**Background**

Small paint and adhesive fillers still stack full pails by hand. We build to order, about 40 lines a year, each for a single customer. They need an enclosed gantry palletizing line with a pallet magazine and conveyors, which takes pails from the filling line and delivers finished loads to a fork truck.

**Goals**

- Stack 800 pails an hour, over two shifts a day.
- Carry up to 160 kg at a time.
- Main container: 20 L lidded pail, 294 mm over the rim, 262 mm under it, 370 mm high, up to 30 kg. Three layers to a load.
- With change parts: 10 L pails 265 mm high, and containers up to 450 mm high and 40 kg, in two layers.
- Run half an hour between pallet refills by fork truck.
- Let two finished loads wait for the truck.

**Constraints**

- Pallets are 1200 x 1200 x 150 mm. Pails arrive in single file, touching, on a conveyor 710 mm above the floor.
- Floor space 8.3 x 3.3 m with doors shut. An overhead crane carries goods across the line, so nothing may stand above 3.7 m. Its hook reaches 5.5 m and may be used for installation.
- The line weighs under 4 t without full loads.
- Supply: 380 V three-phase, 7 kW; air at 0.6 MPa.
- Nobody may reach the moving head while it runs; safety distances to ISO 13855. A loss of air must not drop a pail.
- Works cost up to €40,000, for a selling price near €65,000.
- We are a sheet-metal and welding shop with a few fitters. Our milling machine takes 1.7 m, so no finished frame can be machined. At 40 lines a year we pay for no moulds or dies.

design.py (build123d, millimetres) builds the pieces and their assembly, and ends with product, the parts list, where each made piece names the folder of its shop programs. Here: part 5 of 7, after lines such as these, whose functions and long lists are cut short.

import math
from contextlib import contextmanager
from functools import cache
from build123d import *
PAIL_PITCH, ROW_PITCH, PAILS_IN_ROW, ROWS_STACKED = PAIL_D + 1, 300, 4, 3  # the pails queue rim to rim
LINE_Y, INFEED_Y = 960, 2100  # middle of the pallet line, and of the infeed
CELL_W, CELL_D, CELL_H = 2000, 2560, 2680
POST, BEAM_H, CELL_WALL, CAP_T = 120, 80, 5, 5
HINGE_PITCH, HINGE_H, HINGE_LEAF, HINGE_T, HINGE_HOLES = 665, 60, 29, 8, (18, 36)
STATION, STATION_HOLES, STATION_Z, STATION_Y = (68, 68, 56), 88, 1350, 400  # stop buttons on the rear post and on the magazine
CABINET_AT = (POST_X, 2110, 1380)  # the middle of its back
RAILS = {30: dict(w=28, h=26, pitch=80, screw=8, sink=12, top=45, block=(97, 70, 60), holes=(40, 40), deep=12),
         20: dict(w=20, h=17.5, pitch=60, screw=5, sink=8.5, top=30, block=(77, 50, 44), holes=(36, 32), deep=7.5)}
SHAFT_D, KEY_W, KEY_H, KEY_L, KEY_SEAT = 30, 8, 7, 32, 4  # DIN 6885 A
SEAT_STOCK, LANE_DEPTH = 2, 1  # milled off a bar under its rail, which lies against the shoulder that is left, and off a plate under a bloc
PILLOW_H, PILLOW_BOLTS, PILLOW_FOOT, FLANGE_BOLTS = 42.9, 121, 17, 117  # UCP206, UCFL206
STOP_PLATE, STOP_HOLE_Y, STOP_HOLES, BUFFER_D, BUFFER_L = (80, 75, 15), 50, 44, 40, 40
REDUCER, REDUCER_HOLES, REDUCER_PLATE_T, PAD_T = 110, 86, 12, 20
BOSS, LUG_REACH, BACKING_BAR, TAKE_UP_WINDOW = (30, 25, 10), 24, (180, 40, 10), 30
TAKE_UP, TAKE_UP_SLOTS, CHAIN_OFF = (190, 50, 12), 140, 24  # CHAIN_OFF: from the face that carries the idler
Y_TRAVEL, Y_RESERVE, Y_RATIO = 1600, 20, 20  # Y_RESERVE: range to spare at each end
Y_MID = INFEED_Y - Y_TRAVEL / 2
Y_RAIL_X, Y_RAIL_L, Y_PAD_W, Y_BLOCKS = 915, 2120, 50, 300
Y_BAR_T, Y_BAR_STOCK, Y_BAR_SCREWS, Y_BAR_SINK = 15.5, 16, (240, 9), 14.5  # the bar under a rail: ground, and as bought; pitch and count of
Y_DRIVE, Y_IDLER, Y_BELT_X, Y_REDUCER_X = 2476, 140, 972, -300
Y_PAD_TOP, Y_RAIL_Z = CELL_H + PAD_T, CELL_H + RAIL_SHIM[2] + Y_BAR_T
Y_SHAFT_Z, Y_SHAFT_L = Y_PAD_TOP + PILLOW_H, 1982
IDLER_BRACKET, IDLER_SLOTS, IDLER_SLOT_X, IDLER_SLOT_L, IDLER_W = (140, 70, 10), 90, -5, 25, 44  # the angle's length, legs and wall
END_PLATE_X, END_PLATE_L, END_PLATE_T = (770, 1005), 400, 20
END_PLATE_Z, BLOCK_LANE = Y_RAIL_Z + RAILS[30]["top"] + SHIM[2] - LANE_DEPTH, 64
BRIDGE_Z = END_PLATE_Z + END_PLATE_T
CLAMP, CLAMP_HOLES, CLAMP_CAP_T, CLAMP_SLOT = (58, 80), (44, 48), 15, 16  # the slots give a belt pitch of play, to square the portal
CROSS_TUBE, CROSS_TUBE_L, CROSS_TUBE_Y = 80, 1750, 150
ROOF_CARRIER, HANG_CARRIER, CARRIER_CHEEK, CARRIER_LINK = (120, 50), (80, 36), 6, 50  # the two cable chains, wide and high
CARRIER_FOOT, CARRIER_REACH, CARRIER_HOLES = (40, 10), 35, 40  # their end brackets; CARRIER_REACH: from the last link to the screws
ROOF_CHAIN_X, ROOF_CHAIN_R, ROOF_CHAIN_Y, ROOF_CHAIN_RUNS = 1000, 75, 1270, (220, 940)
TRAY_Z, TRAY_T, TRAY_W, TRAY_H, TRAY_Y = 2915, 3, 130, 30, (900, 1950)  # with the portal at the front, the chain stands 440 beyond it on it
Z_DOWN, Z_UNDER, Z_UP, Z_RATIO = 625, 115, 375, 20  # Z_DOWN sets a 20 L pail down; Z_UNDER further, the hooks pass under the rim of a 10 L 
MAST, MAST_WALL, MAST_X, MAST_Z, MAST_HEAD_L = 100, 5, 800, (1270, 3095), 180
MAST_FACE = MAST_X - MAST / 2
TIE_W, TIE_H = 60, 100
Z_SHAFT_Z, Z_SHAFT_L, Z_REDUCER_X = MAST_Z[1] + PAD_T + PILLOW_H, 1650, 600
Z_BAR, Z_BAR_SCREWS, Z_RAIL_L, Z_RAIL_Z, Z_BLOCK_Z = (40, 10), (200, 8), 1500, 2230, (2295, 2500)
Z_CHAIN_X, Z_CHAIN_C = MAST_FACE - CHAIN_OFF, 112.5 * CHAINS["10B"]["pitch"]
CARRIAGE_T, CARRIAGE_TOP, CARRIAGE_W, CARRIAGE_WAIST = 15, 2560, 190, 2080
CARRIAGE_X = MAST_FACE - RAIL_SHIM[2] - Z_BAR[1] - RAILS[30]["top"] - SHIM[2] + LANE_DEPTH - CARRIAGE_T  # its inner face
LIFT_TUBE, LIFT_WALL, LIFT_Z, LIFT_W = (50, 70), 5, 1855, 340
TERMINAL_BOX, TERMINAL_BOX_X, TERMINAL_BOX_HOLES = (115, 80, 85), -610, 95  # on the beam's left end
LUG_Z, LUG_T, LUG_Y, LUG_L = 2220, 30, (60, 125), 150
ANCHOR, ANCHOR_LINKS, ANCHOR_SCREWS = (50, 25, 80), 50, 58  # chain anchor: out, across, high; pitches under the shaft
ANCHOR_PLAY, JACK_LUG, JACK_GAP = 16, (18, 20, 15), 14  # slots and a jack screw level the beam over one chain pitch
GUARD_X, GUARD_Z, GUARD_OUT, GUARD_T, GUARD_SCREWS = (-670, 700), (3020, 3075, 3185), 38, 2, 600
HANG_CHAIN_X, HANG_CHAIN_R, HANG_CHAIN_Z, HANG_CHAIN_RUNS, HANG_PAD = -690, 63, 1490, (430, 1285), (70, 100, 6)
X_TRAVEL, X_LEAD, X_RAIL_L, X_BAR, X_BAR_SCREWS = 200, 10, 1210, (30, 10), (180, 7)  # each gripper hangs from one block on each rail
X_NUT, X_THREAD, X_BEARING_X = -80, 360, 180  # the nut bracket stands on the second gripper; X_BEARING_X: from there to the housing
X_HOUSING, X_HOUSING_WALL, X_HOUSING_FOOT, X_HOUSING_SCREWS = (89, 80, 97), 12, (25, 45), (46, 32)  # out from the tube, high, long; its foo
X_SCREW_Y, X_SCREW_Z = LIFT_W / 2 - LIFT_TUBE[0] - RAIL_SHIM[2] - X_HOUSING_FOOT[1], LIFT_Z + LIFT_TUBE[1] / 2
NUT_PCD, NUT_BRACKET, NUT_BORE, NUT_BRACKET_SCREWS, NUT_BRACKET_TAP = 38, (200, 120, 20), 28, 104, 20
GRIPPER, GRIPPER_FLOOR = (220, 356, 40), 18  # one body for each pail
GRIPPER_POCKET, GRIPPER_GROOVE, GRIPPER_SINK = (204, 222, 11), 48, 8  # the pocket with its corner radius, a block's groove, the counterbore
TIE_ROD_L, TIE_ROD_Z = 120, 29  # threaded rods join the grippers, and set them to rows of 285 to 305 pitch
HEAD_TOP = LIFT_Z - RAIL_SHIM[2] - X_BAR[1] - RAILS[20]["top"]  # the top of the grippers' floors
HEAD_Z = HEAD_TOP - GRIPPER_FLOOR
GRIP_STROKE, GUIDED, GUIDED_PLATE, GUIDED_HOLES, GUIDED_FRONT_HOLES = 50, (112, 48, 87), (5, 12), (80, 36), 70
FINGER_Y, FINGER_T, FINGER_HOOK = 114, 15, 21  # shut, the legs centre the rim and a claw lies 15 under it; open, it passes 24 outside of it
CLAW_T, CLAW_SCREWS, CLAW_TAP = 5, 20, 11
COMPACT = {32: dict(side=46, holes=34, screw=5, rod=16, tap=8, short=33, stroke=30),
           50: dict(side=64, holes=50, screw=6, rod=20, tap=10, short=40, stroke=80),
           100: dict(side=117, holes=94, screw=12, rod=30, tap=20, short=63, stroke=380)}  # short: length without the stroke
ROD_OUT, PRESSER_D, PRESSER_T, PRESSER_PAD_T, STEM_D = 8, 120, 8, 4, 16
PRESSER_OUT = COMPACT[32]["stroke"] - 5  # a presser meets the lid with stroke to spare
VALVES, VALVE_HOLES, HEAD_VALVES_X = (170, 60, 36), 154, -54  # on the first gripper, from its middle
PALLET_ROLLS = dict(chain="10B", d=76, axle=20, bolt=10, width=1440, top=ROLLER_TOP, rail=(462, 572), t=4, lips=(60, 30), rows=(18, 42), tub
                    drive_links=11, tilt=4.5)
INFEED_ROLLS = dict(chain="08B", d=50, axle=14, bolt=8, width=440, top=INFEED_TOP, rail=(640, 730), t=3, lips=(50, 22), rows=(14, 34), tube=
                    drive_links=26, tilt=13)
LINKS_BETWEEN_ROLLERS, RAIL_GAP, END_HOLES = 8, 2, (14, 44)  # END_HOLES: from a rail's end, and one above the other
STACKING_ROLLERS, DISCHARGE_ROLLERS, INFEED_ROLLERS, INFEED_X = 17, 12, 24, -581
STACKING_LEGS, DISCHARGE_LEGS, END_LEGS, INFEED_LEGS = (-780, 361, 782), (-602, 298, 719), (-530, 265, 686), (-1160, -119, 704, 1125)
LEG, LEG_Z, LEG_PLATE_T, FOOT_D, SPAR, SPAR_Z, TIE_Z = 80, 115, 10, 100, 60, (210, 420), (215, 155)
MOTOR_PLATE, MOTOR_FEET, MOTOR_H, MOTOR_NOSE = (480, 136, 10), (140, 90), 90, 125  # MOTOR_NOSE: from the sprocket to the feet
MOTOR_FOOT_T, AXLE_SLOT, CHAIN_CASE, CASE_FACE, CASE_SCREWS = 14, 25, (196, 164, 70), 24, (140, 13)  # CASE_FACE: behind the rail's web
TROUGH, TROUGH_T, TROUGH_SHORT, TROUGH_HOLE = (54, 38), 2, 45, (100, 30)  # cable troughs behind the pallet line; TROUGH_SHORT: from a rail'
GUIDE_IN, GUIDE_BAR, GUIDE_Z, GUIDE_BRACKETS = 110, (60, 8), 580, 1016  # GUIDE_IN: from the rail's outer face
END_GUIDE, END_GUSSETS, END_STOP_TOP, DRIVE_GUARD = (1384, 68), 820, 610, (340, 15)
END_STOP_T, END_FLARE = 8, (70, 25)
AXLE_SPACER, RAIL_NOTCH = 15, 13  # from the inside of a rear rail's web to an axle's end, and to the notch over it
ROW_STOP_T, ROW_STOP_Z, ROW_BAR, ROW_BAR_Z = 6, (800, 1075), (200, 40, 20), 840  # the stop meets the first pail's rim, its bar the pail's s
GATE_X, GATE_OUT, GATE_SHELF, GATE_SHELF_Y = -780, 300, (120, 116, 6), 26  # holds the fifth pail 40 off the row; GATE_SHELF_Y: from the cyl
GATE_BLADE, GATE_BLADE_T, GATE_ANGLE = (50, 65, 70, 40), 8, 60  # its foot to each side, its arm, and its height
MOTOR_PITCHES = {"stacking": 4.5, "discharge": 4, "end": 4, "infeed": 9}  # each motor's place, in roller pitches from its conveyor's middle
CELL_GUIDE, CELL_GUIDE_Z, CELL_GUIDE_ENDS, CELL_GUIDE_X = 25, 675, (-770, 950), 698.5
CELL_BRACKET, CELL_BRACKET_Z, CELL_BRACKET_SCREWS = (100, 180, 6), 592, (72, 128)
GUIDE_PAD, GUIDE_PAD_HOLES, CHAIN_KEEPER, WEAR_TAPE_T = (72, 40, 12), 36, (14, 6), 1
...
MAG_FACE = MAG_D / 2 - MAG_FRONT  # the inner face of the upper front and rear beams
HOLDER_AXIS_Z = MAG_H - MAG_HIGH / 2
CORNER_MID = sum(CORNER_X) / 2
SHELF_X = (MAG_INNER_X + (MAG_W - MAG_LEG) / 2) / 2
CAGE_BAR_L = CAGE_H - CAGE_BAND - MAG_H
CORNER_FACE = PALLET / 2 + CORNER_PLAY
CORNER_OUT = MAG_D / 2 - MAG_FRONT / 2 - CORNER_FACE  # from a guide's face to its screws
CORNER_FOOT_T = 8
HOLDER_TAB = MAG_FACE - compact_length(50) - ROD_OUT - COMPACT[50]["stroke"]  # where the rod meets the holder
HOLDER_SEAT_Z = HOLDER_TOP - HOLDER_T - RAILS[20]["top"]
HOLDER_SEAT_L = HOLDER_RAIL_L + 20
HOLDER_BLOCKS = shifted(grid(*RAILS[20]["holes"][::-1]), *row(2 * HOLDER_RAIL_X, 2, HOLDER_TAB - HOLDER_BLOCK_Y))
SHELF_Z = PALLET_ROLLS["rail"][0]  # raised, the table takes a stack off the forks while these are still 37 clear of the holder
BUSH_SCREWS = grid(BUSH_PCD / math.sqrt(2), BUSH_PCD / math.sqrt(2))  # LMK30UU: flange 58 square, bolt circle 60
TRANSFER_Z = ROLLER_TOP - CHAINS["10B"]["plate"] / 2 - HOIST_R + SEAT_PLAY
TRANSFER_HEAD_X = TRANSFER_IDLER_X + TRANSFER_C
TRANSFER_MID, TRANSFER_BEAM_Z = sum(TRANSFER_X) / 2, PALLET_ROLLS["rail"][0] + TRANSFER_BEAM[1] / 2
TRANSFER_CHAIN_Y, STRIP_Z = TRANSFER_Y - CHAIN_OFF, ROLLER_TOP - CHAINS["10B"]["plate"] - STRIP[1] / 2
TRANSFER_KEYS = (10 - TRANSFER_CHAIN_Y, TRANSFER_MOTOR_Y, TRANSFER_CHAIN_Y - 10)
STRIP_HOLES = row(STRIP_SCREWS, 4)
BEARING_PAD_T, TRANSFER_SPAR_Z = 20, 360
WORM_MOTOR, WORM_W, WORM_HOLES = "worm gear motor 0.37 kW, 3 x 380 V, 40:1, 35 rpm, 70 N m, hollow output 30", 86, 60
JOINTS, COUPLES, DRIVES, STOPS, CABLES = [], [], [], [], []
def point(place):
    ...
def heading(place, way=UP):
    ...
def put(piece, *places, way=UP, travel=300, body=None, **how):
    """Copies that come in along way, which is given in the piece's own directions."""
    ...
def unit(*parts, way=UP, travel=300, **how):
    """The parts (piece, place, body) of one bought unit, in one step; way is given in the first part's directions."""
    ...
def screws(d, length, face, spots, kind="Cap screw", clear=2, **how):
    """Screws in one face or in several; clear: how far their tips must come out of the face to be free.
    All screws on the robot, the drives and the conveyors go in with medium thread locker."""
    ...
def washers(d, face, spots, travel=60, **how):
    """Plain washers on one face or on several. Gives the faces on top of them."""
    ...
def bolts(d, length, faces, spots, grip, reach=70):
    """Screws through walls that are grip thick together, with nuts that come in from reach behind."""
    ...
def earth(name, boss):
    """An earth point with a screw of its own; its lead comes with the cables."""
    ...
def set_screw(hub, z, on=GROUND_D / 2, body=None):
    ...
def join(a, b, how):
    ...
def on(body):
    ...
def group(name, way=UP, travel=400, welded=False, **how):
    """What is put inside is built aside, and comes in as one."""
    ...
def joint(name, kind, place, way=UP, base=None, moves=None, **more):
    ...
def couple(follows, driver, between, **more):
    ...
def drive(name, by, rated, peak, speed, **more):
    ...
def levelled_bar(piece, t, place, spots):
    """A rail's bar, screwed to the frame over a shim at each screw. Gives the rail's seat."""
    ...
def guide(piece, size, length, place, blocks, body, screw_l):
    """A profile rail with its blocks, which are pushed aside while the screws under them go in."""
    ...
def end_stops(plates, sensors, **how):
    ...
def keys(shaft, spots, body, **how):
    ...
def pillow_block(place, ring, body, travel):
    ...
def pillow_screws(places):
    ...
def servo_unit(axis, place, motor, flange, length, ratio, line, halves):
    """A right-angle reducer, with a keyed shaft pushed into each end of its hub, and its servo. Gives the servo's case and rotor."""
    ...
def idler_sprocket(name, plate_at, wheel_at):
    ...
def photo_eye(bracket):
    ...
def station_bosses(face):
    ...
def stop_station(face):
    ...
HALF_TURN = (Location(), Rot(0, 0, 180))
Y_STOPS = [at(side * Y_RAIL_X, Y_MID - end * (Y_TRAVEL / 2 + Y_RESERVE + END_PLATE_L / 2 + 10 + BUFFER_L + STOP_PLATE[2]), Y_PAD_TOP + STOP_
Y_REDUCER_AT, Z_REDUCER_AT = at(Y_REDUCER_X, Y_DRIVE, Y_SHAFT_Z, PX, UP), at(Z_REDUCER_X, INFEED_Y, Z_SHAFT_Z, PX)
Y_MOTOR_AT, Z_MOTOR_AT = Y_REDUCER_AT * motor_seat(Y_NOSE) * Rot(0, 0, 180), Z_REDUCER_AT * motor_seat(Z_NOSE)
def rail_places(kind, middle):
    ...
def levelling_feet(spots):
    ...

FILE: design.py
def lay_roller_bed(name, kind, middle, legs, extras):
    """The welded bed of one conveyor, with its gearmotor. extras welds on what only this one has."""
    pallets, half = kind is PALLET_ROLLS, kind["width"] / 2
    rails, section = rail_places(kind, middle), "discharge" if name == "end" else name
    track, motor_x, plane = (kind["legs"] - LEG) / 2, MOTOR_PITCHES[name] * roller_pitch(kind), kind["rows"][1] - half
    stands, seat = [(x, side * track) for x in legs for side in SIDES], middle * Pos(motor_x, plane + MOTOR_NOSE, MOTOR_PLATE_Z)
    with group(f"{name} bed", welded=True):
        leg_at = lambda x, y: middle * at(x, y, (kind["rail"][0] + LEG_Z) / 2, NY, UP)
        put(f"{section.capitalize()} rail", rails[0])
        for side in SIDES:
            for x in legs:
                guarded = name == "end" and side < 0 and x != legs[0]
                put("Guard leg" if guarded else "Conveyor leg" if pallets else "Infeed leg", leg_at(x, side * track), way=NX)
            if side < 0:
                put("Conveyor spar" if pallets else "Infeed spar", *[middle * at(x, 0, z, along=PY) for x in legs for z in SPAR_Z], way=PX)
        put(f"Rear {section} rail", rails[1])
        put("Leg plate", *[middle * at(x, y, LEG_Z, DOWN) for x, y in stands])
        ties = [("Short tie", legs[-2:], TIE_Z[1])] + [(f"{name.capitalize()} tie", legs[:2], TIE_Z[0])] * pallets
        for piece, between, z in ties:
            put(piece, *[middle * Pos(sum(between) / 2, 0, z) * turn * Pos(0, 37 - half) for turn in HALF_TURN], way=NY)
        if pallets:
            put(f"{section.capitalize()} trough", middle * Pos(0, half, kind["rail"][0]), way=PY, travel=60)
        put("Motor plate", seat, travel=60)
        boss = seat * at(130, 0, MOTOR_PLATE[2], along=PY)
        put("Tapped boss", boss, travel=60)
        extras(rails)
    earth(name, boss)
    levelling_feet([point(middle * Pos(spot))[:2] for spot in stands])

    motor, output = (middle * at(motor_x, plane, roller_z(kind) - motor_drop(kind), NY, along) for along in (PX, UP))
    screws(10, 60, seat * at(up=DOWN), grid(*MOTOR_FEET), "Hexagon bolt")  # they stand up from the plate; the motor's feet are set between two nuts on each
    put("Nut M10", *[motor * MOTOR_FOOT * at(u, v, -MOTOR_FOOT_T, DOWN) for u, v in grid(*MOTOR_FEET)], way=DOWN, travel=60)
    with group(f"{name} drive", path=[[0, 0, 35], [0, 100, 0], [0, 0, 350]] if pallets else [[0, 0, 35], [0, -480, 0]]):
        by = unit(("End gearmotor" if name == "end" else "Gearmotor", motor), ("Gearmotor shaft", output, name))
        sprocket, = put("Motor sprocket" if pallets else "Infeed motor sprocket", output, travel=50, body=name)
        set_screw(output, -18, SHAFT_D / 2, name)
    put("Nut M10", *[motor * MOTOR_FOOT * Pos(spot) for spot in grid(*MOTOR_FEET)], travel=20)
    joint(name, "hinge", output, DOWN)
    drive(name, by, 118, 200, 240)
    return rails, sprocket


def lay_rollers(name, kind, middle, count, sprocket):
    """Each roller goes under the front rail's flange at a slant, and its plain end drops through a notch of the rear rail."""
    pallets, half, motor_x = kind is PALLET_ROLLS, kind["width"] / 2, MOTOR_PITCHES[name] * roller_pitch(kind)
    family, spots = "Pallet" if pallets else "Infeed", row(roller_pitch(kind), count, roller_z(kind))
    bodies, rollers = [f"{name} roller {k + 1}" for k in range(count)], []
    for (x, z), body in zip(spots, bodies):
        axle, pivot = middle * at(x, 0, z, NY, UP), middle * Pos(x, kind["t"] - half, z + kind["axle"] / 2)
        rollers += unit((f"{family} roller", axle, body), (f"{family} roller axle", axle),
                        turn={"at": point(pivot), "axis": list(PX), "angle": kind["tilt"]}, path=[[0, kind["lips"][0], 0], [0, 0, 150]])[:1]
        joint(body, "hinge", axle, DOWN)
    put(f"{family} axle spacer", *[middle * at(x, half - kind["t"], z, NY) for x, z in spots], path=[[roller_pitch(kind) / 2, 0, 0], [0, -130, 0], [0, 0, 150]])
    for rail, length in zip(rail_places(kind, middle), (20, 20 + AXLE_SPACER)):
        screws(kind["bolt"], length, rail * at(0, 0, -rail.position.Z, NY), spots, "Hexagon bolt")

    chain = lambda piece, x, z, lane: put(piece, middle * at(x, kind["rows"][lane] - half, z, NY), in_place="threaded")[0]
    first = max(k for k in range(count) if spots[k][0] < motor_x)
    belt = chain("Drive chain" if pallets else "Infeed drive chain", motor_x, roller_z(kind) - motor_drop(kind), 1)
    for k in (first, first + 1):
        couple(bodies[k], name, [rollers[k], sprocket], belt=belt)
    if not pallets:
        belt = chain("Infeed chain", *spots[0], 0)
    for k in [*range(first - 1, -1, -1), *range(first + 2, count)]:
        driver = k - 1 if k > first else k + 1 if pallets else first
        if pallets or k > first:
            belt = chain("Roller chain" if pallets else "Infeed roller chain", *spots[min(k, driver)], (min(k, driver) - first + 1) % 2)
        couple(bodies[k], bodies[driver], [rollers[k], rollers[driver]], belt=belt)


STACKING_AT = Pos(0, LINE_Y)
DISCHARGE_AT = [STACKING_AT * Pos((STACKING_ROLLERS / 2 + (k + 0.5) * DISCHARGE_ROLLERS) * PALLET_PITCH, 0) for k in range(2)]
INFEED_AT, RAIL_TOP = Pos(INFEED_X, INFEED_Y), (PALLET_ROLLS["rail"][1] - PALLET_ROLLS["rail"][0]) / 2
PALLET_STOP_AT = at(STOP_X, LINE_Y, STOP_Z, along=NY)
GATE_AT = at(GATE_X, INFEED_Y - GATE_OUT, INFEED_ROLLS["rail"][1] + GATE_SHELF[2] + GUIDED[1] / 2, PY, PX)


def lay_stacking_conveyor():
    with group("stacking conveyor", path=[[0, 0, 250], [-2400, 0, 0]]):
        eye = rail_places(PALLET_ROLLS, STACKING_AT)[0] * Pos(450, 50, RAIL_TOP)
        bracket = at(STACKING_LEGS[2], LINE_Y, SPAR_Z[1] + SPAR / 2, along=NY)
        cheeks = [at(STACKING_LEGS[2] - SPAR / 2, LINE_Y + y, STOP_CHEEK_Z[0], NY) for y, _ in pair(STOP_BRACKET_W + STOP_CHEEK_T)]
        rails, sprocket = lay_roller_bed("stacking", PALLET_ROLLS, STACKING_AT, STACKING_LEGS,
                                         lambda _: (put("Eye bracket", eye), put("Stop bracket", bracket), put("Stop cheek", *cheeks, way=PY, travel=200)))
        lay_rollers("stacking", PALLET_ROLLS, STACKING_AT, STACKING_ROLLERS, sprocket)
        photo_eye(eye)
        with group("pallet stop", path=[[-12, 0, 0], [0, 0, -500]]):
            raised = PALLET_STOP_AT * Pos(0, 0, GRIP_STROKE)
            by = unit(("Guided cylinder", PALLET_STOP_AT), ("Guided cylinder slide", raised, "pallet stop"))
            put("Stop blade", raised * Pos(0, 0, GUIDED_L), body="pallet stop")
            screws(8, 16, raised * Pos(0, 0, GUIDED_L + STOP_BLADE_T), pair(GUIDED_FRONT_HOLES), body="pallet stop")
        screws(6, 20, PALLET_STOP_AT * GUIDED_TOP * Pos(0, 0, STOP_BRACKET_T), grid(*GUIDED_HOLES))
        joint("pallet stop", "slide", raised, range=[-GRIP_STROKE, 0])
        drive("pallet stop", by, 400, 480, 100)
        for rail, side, way_up in zip(rails, ("front", "rear"), (UP, DOWN)):
            middles = [rail * Pos(x, 0, CELL_BRACKET_Z - rail.position.Z) for x, _ in pair(2 * CELL_GUIDE_X)]
            faces, (across, up) = [middle * at(0, -CELL_BRACKET[2], 0, NY) for middle in middles], CELL_BRACKET_SCREWS
            put("Cell guide bracket", *[middle * at(up=NY) for middle in middles], travel=60)
            screws(6, 12, faces, row(across, 2, -up / 2))
            with group(f"{side} cell guide", welded=True):
                put("Cell guide", at(*point(rail * Pos(0, GUIDE_IN - CELL_GUIDE / 2))[:2], CELL_GUIDE_Z + CELL_GUIDE / 2, way_up))
                put("Cell guide arm", *middles, way=NY)
            screws(6, 12, faces, row(across, 2, up / 2))


def lay_infeed():
    top, rails = (INFEED_ROLLS["rail"][1] - INFEED_ROLLS["rail"][0]) / 2, rail_places(INFEED_ROLLS, INFEED_AT)
    eyes = [rails[1] * Pos(k * INFEED_PITCH, 46, top) for k in (-10, 1)]  # row complete, and count
    keepers = [rails[0] * at((KEEPER_L - (INFEED_ROLLERS - 1) * INFEED_PITCH) / 2, INFEED_ROLLS["rows"][0], side * (top - INFEED_ROLLS["t"]), (0, 0, -side)) for side in SIDES]

    def extras(rails):
        put("Eye bracket", *eyes)
        put("Guide pad", *[rail * Pos(u, v, top) for rail in rails for u, v in FENCE_PADS])
        put("Chain keeper", *keepers, travel=30)
        put("Gate shelf", at(GATE_X, INFEED_Y - GATE_OUT + GUIDED[2] / 2 + GATE_SHELF_Y, INFEED_ROLLS["rail"][1]))

    with group("infeed conveyor", path=[[0, 0, 250], [-2000, 0, 0]]):
        _, sprocket = lay_roller_bed("infeed", INFEED_ROLLS, INFEED_AT, INFEED_LEGS, extras)
        for k, tape in enumerate(put("Wear tape", *[keeper * Pos(0, 0, CHAIN_KEEPER[1]) for keeper in keepers], travel=20), 1):
            join(tape, f"Chain keeper-{k}", "glue")
        lay_rollers("infeed", INFEED_ROLLS, INFEED_AT, INFEED_ROLLERS, sprocket)
        knob = rails[1] * Pos(INFEED_X - FENCE_KNOB_X, FENCE_IN - FENCE[1] - BOSS[1] / 2, FENCE_Z + FENCE[0] / 2 - rails[1].position.Z)
        for rail, side in zip(rails, ("front", "rear")):
            with group(f"{side} fence", welded=True):
                put("Fence", rail * at(0, FENCE_IN, FENCE_Z - rail.position.Z, NY))
                put("Fence post", *[rail * Pos(x, 0, top + GUIDE_PAD[2]) for x, _ in FENCE_PADS], way=NY)
                if side == "rear":
                    put("Tapped boss", knob * Pos(0, 0, -BOSS[2]), way=NY, travel=60)
            screws(8, 12, rail * Pos(0, 0, top + GUIDE_PAD[2] + 4), FENCE_TAPS)
        put("Fence knob", knob, travel=20)
        stop = Pos(ROW_STOP_X, INFEED_Y, roller_z(INFEED_ROLLS))
        with group("row stop", welded=True):
            put("Row stop", stop)
            put("Row stop bar", at(ROW_STOP_X, INFEED_Y, ROW_BAR_Z, NX), travel=60)
        flanks = [stop * at(0, side * (INFEED_ROLLS["width"] / 2 + ROW_STOP_T), 0, (0, side, 0), PX) for side in SIDES]
        bolts(8, 20, flanks, ROW_STOP_HOLES, ROW_STOP_T + INFEED_ROLLS["t"])
        for eye in eyes:
            photo_eye(eye)


def lay_pail_gate():
    """It shuts behind the fourth pail that the eye has counted, and opens when the head has lifted the row."""
    shut = GATE_AT * Pos(0, 0, GRIP_STROKE)
    with group("pail gate", path=[[0, -80, 0], [0, 0, 300]]):
        by = unit(("Guided cylinder", GATE_AT), ("Guided cylinder slide", shut, "pail gate"))
        put("Gate blade", shut * at(z=GUIDED_L, along=NY), body="pail gate")
        screws(8, 16, shut * Pos(0, 0, GUIDED_L + GATE_BLADE_T), pair(GUIDED_FRONT_HOLES), body="pail gate")
    screws(6, 16, GATE_AT * GUIDED_TOP * Pos(0, 0, GATE_SHELF[2]), grid(*GUIDED_HOLES))
    joint("pail gate", "slide", shut, range=[-GRIP_STROKE, 0])
    drive("pail gate", by, 400, 480, 100)


def lay_discharge():
    length, half, seat = rail_length(PALLET_ROLLS, DISCHARGE_ROLLERS), PALLET_ROLLS["width"] / 2, RAIL_TOP + GUIDE_PAD[2]
    for k, (name, middle, legs) in enumerate(zip(("discharge", "end"), DISCHARGE_AT, (DISCHARGE_LEGS, END_LEGS))):
        with group(f"{name} conveyor", PX, 600):
            eyes = [rail_places(PALLET_ROLLS, middle)[1] * Pos(-5 * PALLET_PITCH, 50, RAIL_TOP)] * k
            rails, sprocket = lay_roller_bed(name, PALLET_ROLLS, middle, legs,
                                             lambda rails: (put("Eye bracket", *eyes), put("Guide pad", *[rail * Pos(u, v, RAIL_TOP) for rail in rails[:2 - k] for u, v in GUIDE_PADS])))
            lay_rollers(name, PALLET_ROLLS, middle, DISCHARGE_ROLLERS, sprocket)
            case = rails[0] * Pos(MOTOR_PITCHES[name] * PALLET_PITCH, 0, -RAIL_TOP)
            put("Chain case", case, way=NY, travel=120)
            screws(5, 8, case * at(z=-2, up=DOWN, along=NX), CASE_TAPS, clear=CHAIN_CASE[1])
            if k == 0:
                for rail, side in zip(rails, ("front", "rear")):
                    with group(f"{side} pallet guide", welded=True):
                        put("Guide bar", rail * at(0, GUIDE_IN, GUIDE_Z + GUIDE_BAR[0] / 2 - rail.position.Z, NY))
                        put("Guide bracket", *[rail * Pos(x, 0, seat) for x, _ in GUIDE_PADS], way=NY)
                    screws(8, 16, rail * Pos(0, 0, seat + GUIDE_FOOT_T), GUIDE_TAPS)
            else:
                photo_eye(eyes[0])
                with group("end guide", welded=True):
                    put("End guide", rails[0] * Pos(0, 0, seat))
                    put("Guide gusset", *[rails[0] * at(x, GUIDE_IN - 4, seat + 4, NX) for x, _ in pair(END_GUSSETS)], way=PY)
                screws(8, 12, rails[0] * Pos(0, 0, seat + 4), GUIDE_TAPS)
                end = middle * Pos(length / 2, 0, rails[0].position.Z)
                put("End stop", end, way=PX)
                bolts(8, 20, [end * at(-END_HOLES[0], side * (half + END_STOP_T), 0, (0, side, 0)) for side in SIDES], pair(0, END_HOLES[1]), END_STOP_T + PALLET_ROLLS["t"])
                guard = middle * at(sum(END_LEGS[1:]) / 2, -half, GUARD_Z_MID, NY)
                put("Drive guard", guard)
                screws(5, 8, guard * Pos(0, 0, 2), DRIVE_GUARD_HOLES)
        plates = [middle * at(-(length + RAIL_GAP) / 2, side * half, rails[0].position.Z, (0, side, 0)) for side in SIDES]
        put("Fishplate", *plates, travel=40)
        bolts(8, 20, [place * Pos(0, 0, 6) for place in plates], FISHPLATE_HOLES, 6 + PALLET_ROLLS["t"])


def lay_travel_drive():
    seats = [levelled_bar("Runway bar", Y_BAR_T, at(side * Y_RAIL_X, Y_MID, CELL_H, along=PY), RUNWAY_BAR_SCREWS) for side in SIDES]
    blocks = [guide("Travel rail", 30, Y_RAIL_L, seat, [INFEED_Y - Y_MID + u for u, _ in pair(Y_BLOCKS)], "portal", 30) for seat in seats]
    shaft, pillows, pulleys = at(0, Y_DRIVE, Y_SHAFT_Z, PY, PX), [at(side * Y_RAIL_X, Y_DRIVE, Y_SHAFT_Z, (-side, 0, 0)) for side in SIDES], []
    with group("travel drive"):
        by = servo_unit("Travel", Y_REDUCER_AT, Y_MOTOR_AT, *Y_SERVO, Y_RATIO, shaft, Y_SHAFTS)
        for side, pillow, (_, keyways) in zip(SIDES, pillows, Y_SHAFTS):
            pillow_block(pillow, pillow * Rot(0, 0, -90), "travel shaft", 130)
            keys(shaft, keyways[1:], "travel shaft")
            hub = at(side * Y_BELT_X, Y_DRIVE, Y_SHAFT_Z, (-side, 0, 0), PY)
            pulleys += put("Pulley", hub, way=DOWN, travel=70, body="travel shaft")
            set_screw(hub, 25, body="travel shaft")
    pillow_screws(pillows)
    screws(8, 25, at(Y_REDUCER_X - REDUCER / 2 - REDUCER_PLATE_T, Y_DRIVE, Y_SHAFT_Z, NX), grid(REDUCER_HOLES, REDUCER_HOLES))
    idlers = []
    for side, name in zip(SIDES, ("left travel idler", "right travel idler")):
        bracket, wheel = at(side * IDLER_FACE, Y_IDLER, Y_PAD_TOP, along=(0, side, 0)), at(side * Y_BELT_X, Y_IDLER, Y_SHAFT_Z, (side, 0, 0))
        length, _, t = IDLER_BRACKET
        lug = at(side * (IDLER_FACE - t - JACK_LUG[0] / 2), Y_IDLER + length / 2, Y_PAD_TOP + t + JACK_LUG[1] / 2, NY)  # in the angle's corner, at its rear end
        gap = min(stop.position.Y for stop in Y_STOPS) - lug.position.Y  # to the back of the front stop plate
        with group(f"{name} bracket", welded=True):
            put("Idler bracket", bracket)
            put("Jack lug", lug, way=PY, travel=60)
        screws(10, 25, bracket * Pos(0, 0, t), IDLER_SLOT_SPOTS)
        screws(8, 30, lug * Pos(0, 0, 30 - gap), MIDDLE)
        idlers.append((name, unit(("Idler pulley", wheel, name), ("Idler pulley hub", wheel), travel=80)[0]))
        bolts(12, 65, [wheel * Pos(0, 0, IDLER_W / 2)], MIDDLE, IDLER_W + IDLER_BRACKET[2], 30)
        joint(name, "hinge", wheel)
    end_stops(Y_STOPS, 3, aside={rear: [0, -60, 0] for _, rear in blocks})
    joint("Y", "slide", at(Y_RAIL_X, INFEED_Y, END_PLATE_Z), PY, moves="portal", range=[-Y_TRAVEL - Y_RESERVE, Y_RESERVE])
    drive("Y", by, 1780, 5200, 500, brake=True)
    return pulleys, idlers


PORTAL = Pos(0, INFEED_Y)
HEAD_VALVES = PORTAL * at(PAIL_X[0] + HEAD_VALVES_X, 0, HEAD_TOP, along=PY)
TERMINAL_BOX_AT = PORTAL * Pos(TERMINAL_BOX_X, X_RAIL_Y, LIFT_Z + LIFT_TUBE[1])


def finger_cylinders(k, x):
    return {f"{end} finger {k}": PORTAL * at(x, side * (FINGER_Y - GUIDED_L), HEAD_Z - GUIDED[1] / 2, (0, side, 0)) for side, end in zip(SIDES, ("front", "rear"))}


def on_tie_rod(x, way=PX):
    return PORTAL * at(x, 0, HEAD_Z + TIE_ROD_Z, way)

def lay_gripper(k, x):
    """One gripper on the bench: its body with the presser and both finger cylinders, and the tie rod to the next one."""
    put("Gripper body", PORTAL * Pos(x, 0, HEAD_Z))
    cylinder, name = PORTAL * at(x, 0, HEAD_TOP, DOWN, PX if k % 2 else NX), f"presser {k}"
    by = unit(("Presser cylinder", cylinder), ("Presser rod", cylinder * Pos(0, 0, PRESSER_OUT), name), way=DOWN, travel=100)
    screws(5, 80, cylinder * at(z=-compact_length(32), up=DOWN), compact_holes(32))
    pad = PORTAL * Pos(x, 0, LID_Z)
    with on(name), group(name, DOWN, 100):
        put("Presser stem", pad * Pos(0, 0, PRESSER_PAD_T + PRESSER_T))
        disc, = put("Presser disc", pad * Pos(0, 0, PRESSER_PAD_T), way=DOWN, travel=40)
        put("Countersunk screw", pad * at(z=PRESSER_PAD_T, up=DOWN), travel=30)
        join(put("Presser pad", pad, way=DOWN, travel=40)[0], disc, "glue")
    joint(name, "slide", pad, range=[PRESSER_OUT - COMPACT[32]["stroke"], PRESSER_OUT])
    drive(name, by, 400, 480, 100)
    for name, cylinder in finger_cylinders(k, x).items():
        by = unit(("Guided cylinder", cylinder), ("Guided cylinder slide", cylinder, name), travel=200)
        joint(name, "slide", cylinder, range=[0, GRIP_STROKE])
        drive(name, by, 300, 400, 100)
    screws(6, 20, PORTAL * Pos(x, 0, HEAD_TOP - GRIPPER_SINK), GUIDED_SCREWS, clear=100)
    if k == 1:
        put("Valve island", HEAD_VALVES)
        screws(6, 25, HEAD_VALVES * Pos(0, 0, 14), pair(VALVE_HOLES), clear=60)
    if k < PAILS_IN_ROW:
        put("Tie rod", on_tie_rod(x + PAIL_PITCH / 2), travel=40)
        put("Nut M8", on_tie_rod(x + GRIPPER_POCKET[0] / 2, NX), travel=20)
        put("Nut M8", on_tie_rod(x + GRIPPER[0] / 2), travel=TIE_ROD_L)
        put("Nut M8", on_tie_rod(x + PAIL_PITCH - GRIPPER[0] / 2, NX), way=DOWN, travel=40)


def lay_head():
    """Four grippers, each hung from its two blocks and pushed onto its neighbour's tie rod. The fingers go on last, as they cover the blocks' screws."""
    for k, x in enumerate(PAIL_X, 1):
        with group(f"gripper {k}", path=[[40, 0, 0], [0, 0, -400]]):
            lay_gripper(k, x)
        screws(5, 16, PORTAL * at(x, 0, HEAD_Z + GRIPPER_SINK, DOWN), HEAD_BLOCKS, clear=GRIPPER_SINK + 2)
        if k > 1:
            put("Nut M8", on_tie_rod(x - GRIPPER_POCKET[0] / 2), travel=20)
        for name, cylinder in finger_cylinders(k, x).items():
            finger = cylinder * Pos(0, 0, GUIDED_L)
            with on(name):
                with group(name, heading(finger), 150):
                    put("Finger", finger)
                    put("Claw", *[finger * seat for seat in CLAW_SEATS], travel=30)
                    screws(5, 14, [finger * seat * Pos(0, 0, CLAW_T) for seat in CLAW_SEATS], pair(CLAW_SCREWS))
                screws(8, 25, finger * Pos(0, 0, FINGER_T), pair(GUIDED_FRONT_HOLES))


def shift_axis(x, way=PX):
    """A place on the ball screw's axis, x from the nut bracket's middle."""
    return PORTAL * at(X_NUT + x, X_SCREW_Y, X_SCREW_Z, way)


X_MOTOR_AT = shift_axis(X_BEARING_X + X_HOUSING[2], NX)


def lay_shift_drive():
    """Servo, fixed bearing and ball screw are lined up on the bench by their one housing. Gives the servo's case and rotor."""
    nut, bearing = shift_axis(NUT_BRACKET[2] / 2), shift_axis(X_BEARING_X + X_HOUSING_WALL)
    put("Nut bracket", PORTAL * at(X_NUT - NUT_BRACKET[2] / 2, 0, HEAD_TOP + NUT_BRACKET[1] / 2, PX), body="head")
    names = unit(("Ball screw", bearing * Pos(0, 0, BEARING_SHOULDER), "shift screw"), ("Ball nut", nut, "head"), travel=220)
    screws(5, 25, nut * Pos(0, 0, 10), NUT_SCREWS, body="head")
    with group("shift bearing", PX, 120):
        put("Shift housing", shift_axis(X_BEARING_X))
        unit(("Fixed bearing", bearing), ("Fixed bearing ring", bearing, "shift screw"), travel=150)
        screws(4, 20, bearing * Pos(0, 0, 10), X_BEARING_SCREWS, clear=X_HOUSING[2])
    coupling = bearing * at(z=26, along=NY)
    put("Shaft coupling", coupling, travel=100, body="shift screw")
    by = unit(("Shift servo", X_MOTOR_AT), ("Shift rotor", X_MOTOR_AT, "shift screw"), way=DOWN, travel=60)
    screws(5, 20, X_MOTOR_AT * at(z=-10, up=DOWN), servo_holes(X_SERVO[0]), clear=X_SERVO[1])
    for z, r in COUPLING_SCREWS:
        set_screw(coupling, z, r, "shift screw")
    joint("shift screw", "hinge", bearing)
    couple("shift screw", "X", names, ratio=-360 / X_LEAD, unit=True)
    return by


CARRIAGES = [PORTAL * at(side * CARRIAGE_X, 0, LIFT_Z, (side, 0, 0)) for side in SIDES]
JACK_LUGS = [PORTAL * at(side * (CARRIAGE_X + CARRIAGE_T + JACK_LUG[0] / 2), ANCHOR_Y, ANCHOR_Z + ANCHOR[2] / 2 + JACK_GAP + JACK_LUG[2], along=(side, 0, 0)) for side in SIDES]  # their tops


def lay_lifting_beam():
    inside = LIFT_W / 2 - LIFT_TUBE[0]
    reach = (X_TRAVEL + NUT_BRACKET[2]) / 2 + 10 + BUFFER_L + STOP_PLATE[2]
    stops = [PORTAL * at(X_NUT + side * reach, STOP_PLATE[1] / 2 - inside, X_SCREW_Z, (-side, 0, 0), (0, 0, side)) for side in SIDES]
    with group("lift frame", welded=True):
        put("Carriage plate", CARRIAGES[0])
        for side, piece in zip(SIDES, ("Lift tube", "Rear lift tube")):
            put(piece, PORTAL * Pos(0, side * X_RAIL_Y, X_SCREW_Z), way=PX)
        put("Carriage plate", CARRIAGES[1])
        put("Stop lug", *[PORTAL * Pos(side * (CARRIAGE_X + CARRIAGE_T + LUG_L / 2), -sum(LUG_Y) / 2, LUG_Z) for side in SIDES], way=NY)
        put("Jack lug", *[lug * Pos(0, 0, -JACK_LUG[2]) for lug in JACK_LUGS], way=PX, travel=60)
        put("Stop plate", *stops, way=PY, travel=60)
        put("Hanging chain pad", PORTAL * at(HANG_CHAIN_X, -LIFT_W / 2, HANG_CHAIN_Z + HANG_CHAIN_RUNS[0] + CARRIER_REACH - HANG_PAD_HOLES[0][1], NY))
    for side in SIDES:
        seat = levelled_bar("Shift bar", X_BAR[1], PORTAL * at(0, side * X_RAIL_Y, LIFT_Z, DOWN), row(*X_BAR_SCREWS))
        guide("Shift rail", 20, X_RAIL_L, seat, PAIL_X, "head", 16)
    end_stops(stops, 2)
    with on("head"):
        lay_head()
    with group("shift drive", travel=200):
        by = lay_shift_drive()
    screws(8, 35, PORTAL * at(X_NUT, 0, HEAD_Z, DOWN), pair(0, NUT_BRACKET_SCREWS), clear=GUIDED[1] + 2, body="head")
    foot = PORTAL * at(X_HOUSING_MID, inside, X_SCREW_Z, PY)  # it is shimmed and tightened with the nut run up to it
    put("Rail shim", *[foot * at(u, v, 0, DOWN, PY) for u, v in grid(*X_HOUSING_SCREWS)], way=PX, travel=100)
    screws(6, 20, foot * Pos(0, 0, LIFT_WALL), grid(*X_HOUSING_SCREWS), clear=LIFT_TUBE[0])
    put("Terminal box", TERMINAL_BOX_AT, travel=60)
    screws(5, 12, TERMINAL_BOX_AT * Pos(0, 0, 6), pair(TERMINAL_BOX_HOLES), clear=TERMINAL_BOX[2])
    joint("X", "slide", PORTAL * Pos(0, 0, HEAD_TOP), PX, moves="head", range=[-X_TRAVEL / 2, X_TRAVEL / 2])
    drive("X", by, 1350, 4000, 400)


def lay_portal():
    faces = [PORTAL * at(side * MAST_FACE, 0, 0, (-side, 0, 0), UP) for side in SIDES]  # X up each mast's inner face
    reach = 10 + BUFFER_L + STOP_PLATE[2]
    stops = [PORTAL * at(side * MAST_X, -(MAST + STOP_PLATE[1]) / 2, z, way, along) for side in SIDES[::-1]
             for z, way, along in ((LUG_Z + LUG_T + Z_UP + reach, DOWN, PX), (LUG_Z - Z_DOWN - Z_UNDER - reach, UP, NX))]
    with group("portal frame", welded=True):
        put("Tie beam", PORTAL * Pos(0, 0, MAST_Z[1] - TIE_H / 2))
        put("Mast", *[face * Pos(MAST_MID, 0, -MAST / 2) for face in faces], way=DOWN)
        put("Backing bar", *[face * Pos(Z_IDLER_Z, 0, -MAST_WALL - BACKING_BAR[2]) for face in faces], way=NX)
        put("Mast head", *[PORTAL * at(side * MAST_X, 0, MAST_Z[1], along=PY) for side in SIDES])
        put("Mast cap", *[PORTAL * at(side * MAST_X, 0, MAST_Z[0], DOWN) for side in SIDES])
        put("End plate", *[PORTAL * turn * Pos(MAST_X, 0, END_PLATE_Z) for turn in HALF_TURN], way=PX)
        put("Mast gusset", *[PORTAL * turn * at(MAST_X + MAST / 2, 0, BRIDGE_Z, NY) for turn in HALF_TURN], way=PX)
        put("Cross tube", *[PORTAL * Pos(0, side * CROSS_TUBE_Y, BRIDGE_Z + CROSS_TUBE / 2) for side in SIDES])
        put("Stop plate", *stops, way=PY)
        put("Reducer bracket", PORTAL * at(Z_REDUCER_X - REDUCER / 2, 0, Z_SHAFT_Z, NX), way=PY)
        put("Roof chain arm", PORTAL * at(CROSS_TUBE_L / 2, CROSS_TUBE_Y, BRIDGE_Z, along=NY))
        put("Hanging chain arm", PORTAL * Pos(HANG_CHAIN_X, -CROSS_TUBE_Y, BRIDGE_Z + CROSS_TUBE))
    idlers = []
    for face, name in zip(faces, ("left lift idler", "right lift idler")):
        seat = levelled_bar("Mast bar", Z_BAR[1], face * Pos(Z_RAIL_Z, 0), row(*Z_BAR_SCREWS))
        guide("Lift rail", 30, Z_RAIL_L, seat, [z - Z_RAIL_Z for z in Z_BLOCK_Z], "lift", 25)
        wheel = face * Pos(Z_IDLER_Z, 0, CHAIN_OFF)
        idlers.append((name, idler_sprocket(name, face * Pos(Z_IDLER_Z, 0), at(*wheel.position, heading(wheel), PY))))
    end_stops(stops, 3)

    shaft, pillows, sprockets = PORTAL * at(0, 0, Z_SHAFT_Z, PY, PX), [PORTAL * at(side * MAST_X, 0, Z_SHAFT_Z, (side, 0, 0)) for side in SIDES], []
    with group("lift drive"):
        by = servo_unit("Lift", Z_REDUCER_AT, Z_MOTOR_AT, *Z_SERVO, Z_RATIO, shaft, Z_SHAFTS)
        for side, pillow, (_, keyways) in zip(SIDES, pillows, Z_SHAFTS):
            keys(shaft, keyways[1:], "lift shaft")
            hub = PORTAL * at(side * Z_CHAIN_X, 0, Z_SHAFT_Z, (-side, 0, 0), PY)
            sprockets += put("Sprocket", hub, way=DOWN, travel=150, body="lift shaft")
            set_screw(hub, 18, body="lift shaft")
            pillow_block(pillow, pillow * Rot(0, 0, -90), "lift shaft", 80)
    pillow_screws(pillows)
    screws(8, 25, PORTAL * at(Z_REDUCER_X - REDUCER / 2 - REDUCER_PLATE_T, 0, Z_SHAFT_Z, NX), grid(REDUCER_HOLES, REDUCER_HOLES))
    guard = PORTAL * Pos(0, -TIE_W / 2, GUARD_HOLE_Z)
    put("Shaft guard", guard, way=NY)
    screws(5, 8, guard * at(0, -GUARD_T, 0, NY), GUARD_HOLES)

    forks = [PORTAL * at(side * (CARRIAGE_X + CARRIAGE_T), ANCHOR_Y, ANCHOR_Z, (side, 0, 0), (0, 0, side)) for side in SIDES]
    for side, fork, sprocket, (name, idler) in zip(SIDES, forks, sprockets, idlers):
        put("Chain anchor", fork, way=NY, travel=150, body="lift")  # it is pinned to the chain on the bench, and hangs from it until the beam is in
        chain, = put("Lift chain", PORTAL * at(side * Z_CHAIN_X, 0, Z_SHAFT_Z, PX), in_place="threaded")
        link, = put("Anchor link", fork * Pos(0, 0, LINK_POCKET[2]), way=DOWN, travel=80, body="lift")
        couple(name, "lift shaft", [idler, sprocket], belt=chain)
        couple("lift shaft", "Z", [sprocket, link], belt=chain)
    with on("lift"):
        with group("lifting beam", NY, 600):
            lay_lifting_beam()
        put("Block shim", *[PORTAL * at(side * (CARRIAGE_X + CARRIAGE_T - LANE_DEPTH), 0, z, (side, 0, 0), (0, 0, side)) for side in SIDES for z in Z_BLOCK_Z], way=PY, travel=130)
        screws(8, 25, [place * at(up=DOWN, along=NX) for place in CARRIAGES], CARRIAGE_BLOCKS)
        screws(8, 30, washers(8, [fork * at(z=-CARRIAGE_T, up=DOWN) for fork in forks], pair(ANCHOR_SCREWS)), pair(ANCHOR_SCREWS))
        put("Nut M8", *JACK_LUGS, travel=60)
        screws(8, 40, [lug * Pos(0, 0, 40 - JACK_GAP - JACK_LUG[2]) for lug in JACK_LUGS], MIDDLE)
    joint("Z", "slide", PORTAL * Pos(0, 0, LIFT_Z), moves="lift", range=[-Z_DOWN - Z_UNDER, Z_UP])
    drive("Z", by, 4100, 11000, 500, brake=True)
    lay_cable_chain("Hanging", "Z", PORTAL * HANG_CHAIN_AT, HANG_CARRIER[1], HANG_CHAIN_R, HANG_CHAIN_RUNS, ("lift", "portal"), (10, 10))


def lay_cable_chain(which, axis, place, h, r, runs, bodies, lengths):
    """runs, bodies and the screws' lengths: for the run on -Y, then for that on +Y. The bend goes half as far as the axis."""
    name, feet = f"{which.lower()} chain", [place * carrier_foot(h, r, run, side, body != "frame") for side, run, body in zip(SIDES, runs, bodies)]
    unit((f"{which} cable chain", place, name), *[(f"{which} cable chain end", foot, body) for foot, body in zip(feet, bodies)], way=PY, travel=200)
    for foot, body, length in zip(feet, bodies, lengths):
        screws(5, length, foot * Pos(0, 0, 4), pair(CARRIER_HOLES), clear=h, body=body)
    joint(name, "slide", place, PX)
    COUPLES.append({"follows": name, "drive": axis, "ratio": 0.5, "cable": True})
    return feet


def lay_robot():
    pulleys, idlers = lay_travel_drive()
    with on("portal"):
        blocks = [PORTAL * Pos(spot) for spot in grid(2 * Y_RAIL_X, Y_BLOCKS)]
        put("Block shim", *[place * at(z=Y_RAIL_Z + RAILS[30]["top"], along=PY) for place in blocks], travel=30)
        with group("portal", path=[[0, 0, 40], [0, 70, 0], [0, 0, 1700]]):
            lay_portal()
        screws(8, 30, [place * Pos(0, 0, BRIDGE_Z) for place in blocks], grid(*RAILS[30]["holes"]))
    for side, pulley, (name, idler) in zip(SIDES, pulleys, idlers):
        seat = PORTAL * Pos(side * Y_BELT_X, 0, BRIDGE_Z)
        clamp, = put("Belt clamp", seat, body="portal")
        belt, = put("Travel belt", at(side * Y_BELT_X, Y_IDLER, Y_SHAFT_Z, PX), in_place="threaded")
        put("Belt cap", seat * Pos(0, 0, CLAMP_BASE), travel=100, body="portal")
        screws(6, 55, seat * Pos(0, 0, CLAMP_BASE + CLAMP_CAP_T), grid(*CLAMP_HOLES), body="portal")
        under, = washers(6, seat * at(z=-END_PLATE_T, up=DOWN), grid(*CLAMP_HOLES), travel=20, body="portal")
        put("Nut M6", *[under * Pos(spot) for spot in grid(*CLAMP_HOLES)], travel=20, body="portal")
        couple(name, "travel shaft", [idler, pulley], belt=belt)
        couple("travel shaft", "Y", [pulley, clamp], belt=belt)
    fixed, _ = lay_cable_chain("Roof", "Y", ROOF_CHAIN_AT, ROOF_CARRIER[1], ROOF_CHAIN_R, ROOF_CHAIN_RUNS, ("frame", "portal"), (16, 10))
    put("Nut M5", *[fixed * at(u, v, -TRAY_T, DOWN) for u, v in pair(CARRIER_HOLES)], travel=30)


MAGAZINE = Pos(MAG_X, LINE_Y)
MAG_ENDS = [MAGAZINE * turn for turn in HALF_TURN]
MAG_EYE = MAGAZINE * at(-CAGE_IN - 10, 0, MAG_H, along=NY)
TRANSFER_LEG_X = TRANSFER_HEAD_X + 22
MAG_VALVES = MAGAZINE * Pos(-400, (MAG_LEG - MAG_D) / 2, MAG_LOW_Z + BOSS[2])
MAG_EARTH = MAGAZINE * at(TRANSFER_LEG_X, 60, TRANSFER_SPAR_Z + SPAR / 2, along=NX)
MAG_STATION = at(MAG_X - MAG_W / 2 - BOSS[2], STATION_Y, HOLDER_AXIS_Z, NX, UP)
TRANSFER_FEET = [point(MAGAZINE * Pos(TRANSFER_LEG_X, side * (TRANSFER_Y + LEG / 2)))[:2] for side in SIDES]
HOLDER_SEATS = [[end * at(x, HOLDER_SEAT_L / 2 - MAG_FACE, HOLDER_SEAT_Z, along=PY) for x, _ in pair(2 * HOLDER_RAIL_X)] for end in MAG_ENDS]
CORNER_PIECES = (("Left corner guide", "Right corner guide", "Corner rib"), ("Corner guide", "Corner guide", "Rear corner rib"))


def lay_magazine_frame():
    x, y, low, cage = (MAG_W - MAG_LEG) / 2, (MAG_D - MAG_LEG) / 2, MAG_LOW_Z - MAG_LOW / 2, CAGE_IN + CAGE_BAR[1] / 2
    corners, here = grid(2 * x, 2 * y), lambda *a, **k: MAGAZINE * at(*a, **k)
    put("Magazine sill", here(0, -y, low))
    put("Magazine bearer", *[here(u, 0, low, along=PY) for u, _ in pair(2 * MAG_INNER_X)])
    put("Magazine sill", MAG_ENDS[1] * at(0, -y, low))
    put("Magazine leg", *[here(u, v, MAG_H / 2, (math.copysign(1, u), 0, 0), UP) for u, v in corners])
    put("Magazine bearer", *[end * at(-x, 0, low, along=NY) for end in MAG_ENDS], way=NY)
    put("Magazine cap", *[here(u, v, z, way) for z, way in ((CAP_T, DOWN), (MAG_H - CAP_T, UP)) for u, v in corners])
    put("Magazine anchor plate", *[here(math.copysign((MAG_W + MAG_PLATE[0]) / 2, u), v, along=(math.copysign(1, u), 0, 0)) for u, v in corners], way=PX)
    put("Magazine anchor ear", *[here(math.copysign(MAG_W / 2, u), v, MAG_PLATE[2] + MAG_EAR[1] / 2, (math.copysign(1, u), 0, 0)) for u, v in corners])
    put("Shelf stool", *[end * at(u, v, (MAG_LOW_Z + SHELF_Z) / 2, PY, UP) for end in MAG_ENDS for u in (MAG_INNER_X, x) for _, v in pair(0, SHELF_STOOLS)], way=PX)
    put("Lift shelf", *[end * Pos(SHELF_X, 0, SHELF_Z) for end in MAG_ENDS])
    beam_y, beam_low = TRANSFER_Y + TRANSFER_BEAM[0] / 2, PALLET_ROLLS["rail"][0]
    put("Transfer stool", *[here(u, v, (MAG_LOW_Z + beam_low) / 2, PX, UP) for u, v in grid(2 * x, 2 * beam_y)], way=PX)
    put("Front transfer beam", here(TRANSFER_MID, -beam_y, TRANSFER_BEAM_Z))
    put("Rear transfer beam", here(TRANSFER_MID, beam_y, TRANSFER_BEAM_Z))
    put("Backing bar", *[here(TRANSFER_IDLER_X, side * (TRANSFER_Y + TRANSFER_WALL), TRANSFER_Z, (0, side, 0), PX) for side in SIDES], way=NX)
    put("Conveyor leg", *[at(*foot, (beam_low + LEG_Z) / 2, PX, UP) for foot in TRANSFER_FEET])
    put("Leg plate", *[at(*foot, LEG_Z, DOWN) for foot in TRANSFER_FEET])
    put("Transfer spar", here(TRANSFER_LEG_X, 0, TRANSFER_SPAR_Z, along=NY), way=PY)
    put("Tapped boss", MAG_EARTH, *[MAG_VALVES * Pos(u, v, -BOSS[2]) for u, v in pair(VALVE_HOLES)], travel=60)
    put("Torque plate", here(TRANSFER_HEAD_X, TRANSFER_MOTOR_Y + WORM_W / 2, TRANSFER_Z, PY), way=PY)
    put("Bearing pad", *[here(TRANSFER_HEAD_X, side * (TRANSFER_Y + TRANSFER_BEAM[0]), TRANSFER_Z, (0, side, 0)) for side in SIDES])
    for piece, ends in (("Magazine trough", MAG_TROUGH_X), ("Transfer trough", TRANSFER_TROUGH_X)):
        put(piece, here(sum(ends) / 2, MAG_SPAN_Y / 2 - TROUGH[0], beam_low))
    put("Magazine side beam", *[here(side * x, 0, HOLDER_AXIS_Z, along=PY) for side in SIDES])
    put("Holder beam", *[end * Pos(0, -MAG_FACE - MAG_FRONT / 2, HOLDER_AXIS_Z) for end in MAG_ENDS])
    put("Holder seat", *[seat * Pos(0, 0, -25) for seats in HOLDER_SEATS for seat in seats])
    put("Eye bracket", MAG_EYE)
    station_bosses(MAG_STATION)
    posts = grid(2 * CAGE_IN + CAGE_POST[0], MAG_D - CAGE_POST[1])
    put("Cage post", *[here(u, v, (MAG_H + CAGE_H - CAP_T) / 2, NY, UP) for u, v in posts], way=PX)
    put("Cage cap", *[here(u, v, CAGE_H - CAP_T) for u, v in posts])
    bar_z, rear = MAG_H + CAGE_BAR_L / 2, MAG_D / 2 - CAGE_BAR[1] / 2
    put("Cage bar", *[here(u, v, bar_z, (-math.copysign(1, u), 0, 0), UP) for u, v in grid(2 * cage, CAGE_BARS[0])], *[here(u, rear, bar_z, NY, UP) for u, _ in pair(CAGE_BARS[1])], way=PX)
    put("Cage side band", *[here(side * cage, 0, CAGE_H - CAGE_BAND / 2, along=PY) for side in SIDES])
    put("Cage rear band", here(0, rear, CAGE_H - CAGE_BAND / 2))
    put("Side flare", *[here(side * CAGE_IN, MAG_FACE - FLARE_L[0] / 2 - 4, CAGE_H, along=(0, -side, 0)) for side in SIDES])
    put("Rear flare", here(0, MAG_FACE, CAGE_H))
    put("Cage tab", here(CAGE_IN - CAGE_TAB[0] / 2, 14 - MAG_D / 2, CAGE_TAB_Z, NY))


def lay_transfer():
    head = lambda y, way: MAGAZINE * at(TRANSFER_HEAD_X, y, TRANSFER_Z, way, UP)
    motor, shaft = MAGAZINE * at(TRANSFER_HEAD_X, TRANSFER_MOTOR_Y, TRANSFER_Z, NY), MAGAZINE * at(TRANSFER_HEAD_X, 0, TRANSFER_Z, along=PY)
    by = unit(("Transfer gearmotor", motor), ("Transfer gearmotor hub", head(TRANSFER_MOTOR_Y, NY), "transfer"), way=PY)
    hubs = [head(side * TRANSFER_CHAIN_Y, (0, -side, 0)) for side in SIDES]
    sprockets = put("Sprocket", *hubs, way=PX, body="transfer")
    put("Transfer shaft", shaft, way=NX, travel=1400, body="transfer")
    for y, names in zip(TRANSFER_KEYS, (sprockets[:1], by, sprockets[1:])):  # each hub is slid off its keyway while the key goes in
        keys(shaft, [y], "transfer", aside={name: [0, -math.copysign(80, y), 0] for name in names})
    screws(8, 20, motor * at(z=-WORM_W / 2 - 10, up=DOWN), grid(WORM_HOLES, WORM_HOLES))
    set_screw(head(TRANSFER_MOTOR_Y, NY), WORM_W / 2 + 7, body="transfer")
    joint("transfer", "hinge", shaft, PX)
    drive("transfer", by, 70, 120, 210)
    for side, hub, sprocket, name in zip(SIDES, hubs, sprockets, ("front transfer idler", "rear transfer idler")):
        set_screw(hub, 18, body="transfer")
        ring = head(side * (TRANSFER_Y + TRANSFER_BEAM[0] + BEARING_PAD_T + 18), (0, side, 0))
        housing = at(*ring.position, (0, side, 0))
        unit(("Flange bearing", housing), ("Flange bearing ring", ring, "transfer"), travel=80)
        screws(14, 30, housing * Pos(0, 0, -5), pair(FLANGE_BOLTS))
        set_screw(ring, 17, body="transfer")
        inner = lambda x, z, along=None: MAGAZINE * at(x, side * TRANSFER_Y, z, (0, -side, 0), along)
        idler = idler_sprocket(name, inner(TRANSFER_IDLER_X, TRANSFER_Z), inner(TRANSFER_IDLER_X, TRANSFER_Z, UP) * Pos(0, 0, CHAIN_OFF))
        put("Wear strip", inner(sum(STRIP_X) / 2, STRIP_Z), travel=60)
        screws(5, 45, inner(sum(STRIP_X) / 2, STRIP_Z) * Pos(0, 0, STRIP[0]), STRIP_HOLES)
        chain, = put("Transfer chain", MAGAZINE * at(TRANSFER_IDLER_X, side * TRANSFER_CHAIN_Y, TRANSFER_Z, NY), in_place="threaded")
        couple(name, "transfer", [idler, sprocket], belt=chain)


def lay_magazine():
    with group("magazine", NX, 600):
        with group("magazine frame", welded=True):
            lay_magazine_frame()
        levelling_feet(TRANSFER_FEET)
        photo_eye(MAG_EYE)
        put("Magazine valve island", MAG_VALVES, travel=100)
        screws(6, 20, MAG_VALVES * Pos(0, 0, 14), pair(VALVE_HOLES))
        earth("magazine", MAG_EARTH)
        stop_station(MAG_STATION)
        lay_transfer()
        for end in MAG_ENDS:
            cylinder = end * Pos(LIFT_X, 0, SHELF_Z)
            by = unit(("Lift cylinder", cylinder), ("Lift cylinder rod", cylinder, "table"), way=DOWN, travel=500)
            screws(12, 30, cylinder * Pos(0, 0, LIFT_SHELF[2]), compact_holes(100))
            bushes = [cylinder * Pos(0, side * GUIDE_ROD_Y, LIFT_SHELF[2]) for side in SIDES]
            put("Ball bush", *bushes, travel=100)
            screws(6, 20, [bush * Pos(0, 0, 10) for bush in bushes], BUSH_SCREWS)
            put("Lift post", end * at(LIFT_X, 0, TABLE_Z, DOWN), way=DOWN, travel=100, body="table")
            put("Guide rod", *[end * Pos(LIFT_X, side * GUIDE_ROD_Y, TABLE_Z) for side in SIDES], travel=500, body="table")
        with on("table"):
            with group("lift table", travel=250, welded=True):
                put("Table plate", MAG_ENDS[0] * Pos(LIFT_X, 0, TABLE_Z))
                put("Table tube", *[MAGAZINE * Pos(0, side * TABLE_Y, TABLE_TOP - SPAR / 2) for side in SIDES])
                put("Table plate", MAG_ENDS[1] * Pos(LIFT_X, 0, TABLE_Z), way=DOWN)
            screws(12, 35, [end * Pos(LIFT_X, 0, TABLE_Z + TABLE_PLATE_T) for end in MAG_ENDS], [(0, y) for y, _ in row(GUIDE_ROD_Y, 3)])
        opened = {f"{side} holder": -COMPACT[50]["stroke"] for side in ("front", "rear")}
        joint("table", "slide", MAGAZINE * Pos(0, 0, TABLE_TOP), range=[0, COMPACT[100]["stroke"]])
        # The table lifts the stack off the holders, sinks until the 5/3 valves hold it 40 to 125 up, where the holders enter the second pallet, and lays the first on the chains
        drive("table", by, 4700, 4700, 100)
        for end, seats, name, (*guides, rib) in zip(MAG_ENDS, HOLDER_SEATS, opened, CORNER_PIECES):
            for side, hand, piece in zip(SIDES, ("left", "right"), guides):
                corner = end * Pos(side * CORNER_MID, -CORNER_FACE, MAG_H)
                round_beam = [[side * (CORNER_X[1] - CORNER_WING), 0, 0]] * (name == "front holder")
                with group(f"corner guide {hand} of the {name}", path=[*round_beam, [0, 0, 600]], welded=True):
                    put(piece, corner)
                    put("Corner foot", corner, way=NY)
                    put(rib, corner * at(side * (CORNER_X[0] - CORNER_MID + CORNER_T / 2) + CORNER_T / 2, -CORNER_T, 0, NX), way=PX)
                screws(6, 16, corner * Pos(0, 0, CORNER_FOOT_T), row(CORNER_SLOTS, 2, -CORNER_OUT))
            cylinder, holder = end * at(0, compact_length(50) - MAG_FACE, HOLDER_AXIS_Z, PY), end * Pos(0, -HOLDER_TAB, HOLDER_TOP)
            by = unit(("Holder cylinder", cylinder), ("Holder rod", cylinder * Pos(0, 0, COMPACT[50]["stroke"]), name))
            screws(6, 130, cylinder, compact_holes(50))
            for seat in seats:
                guide("Holder rail", 20, HOLDER_RAIL_L, seat, [MAG_FACE - HOLDER_SEAT_L / 2 - HOLDER_BLOCK_Y], name, 20)
            put("Holder", holder, body=name)
            screws(5, 14, holder, HOLDER_BLOCKS, body=name)
            screws(10, 25, holder * at(0, HOLDER_T, HOLDER_AXIS_Z - HOLDER_TOP, PY), MIDDLE, body=name)
            joint(name, "slide", holder, PY, range=[opened[name], 0])
            drive(name, by, 1170, 1170, 160)


CABINET = at(*CABINET_AT, PX)
AIR_UNIT = CABINET * AIR_UNIT_SEAT


def hinges(places, body=None):
    for place in places:
        unit(("Hinge", place), ("Hinge leaf", place, body), travel=40)
    for side, holder in zip(SIDES, (None, body)):
        screws(5, 10, [place * Pos(0, 0, HINGE_T - 5.5) for place in places], shifted(pair(0, HINGE_HOLES[1]), (side * HINGE_HOLES[0], 0)), body=holder)
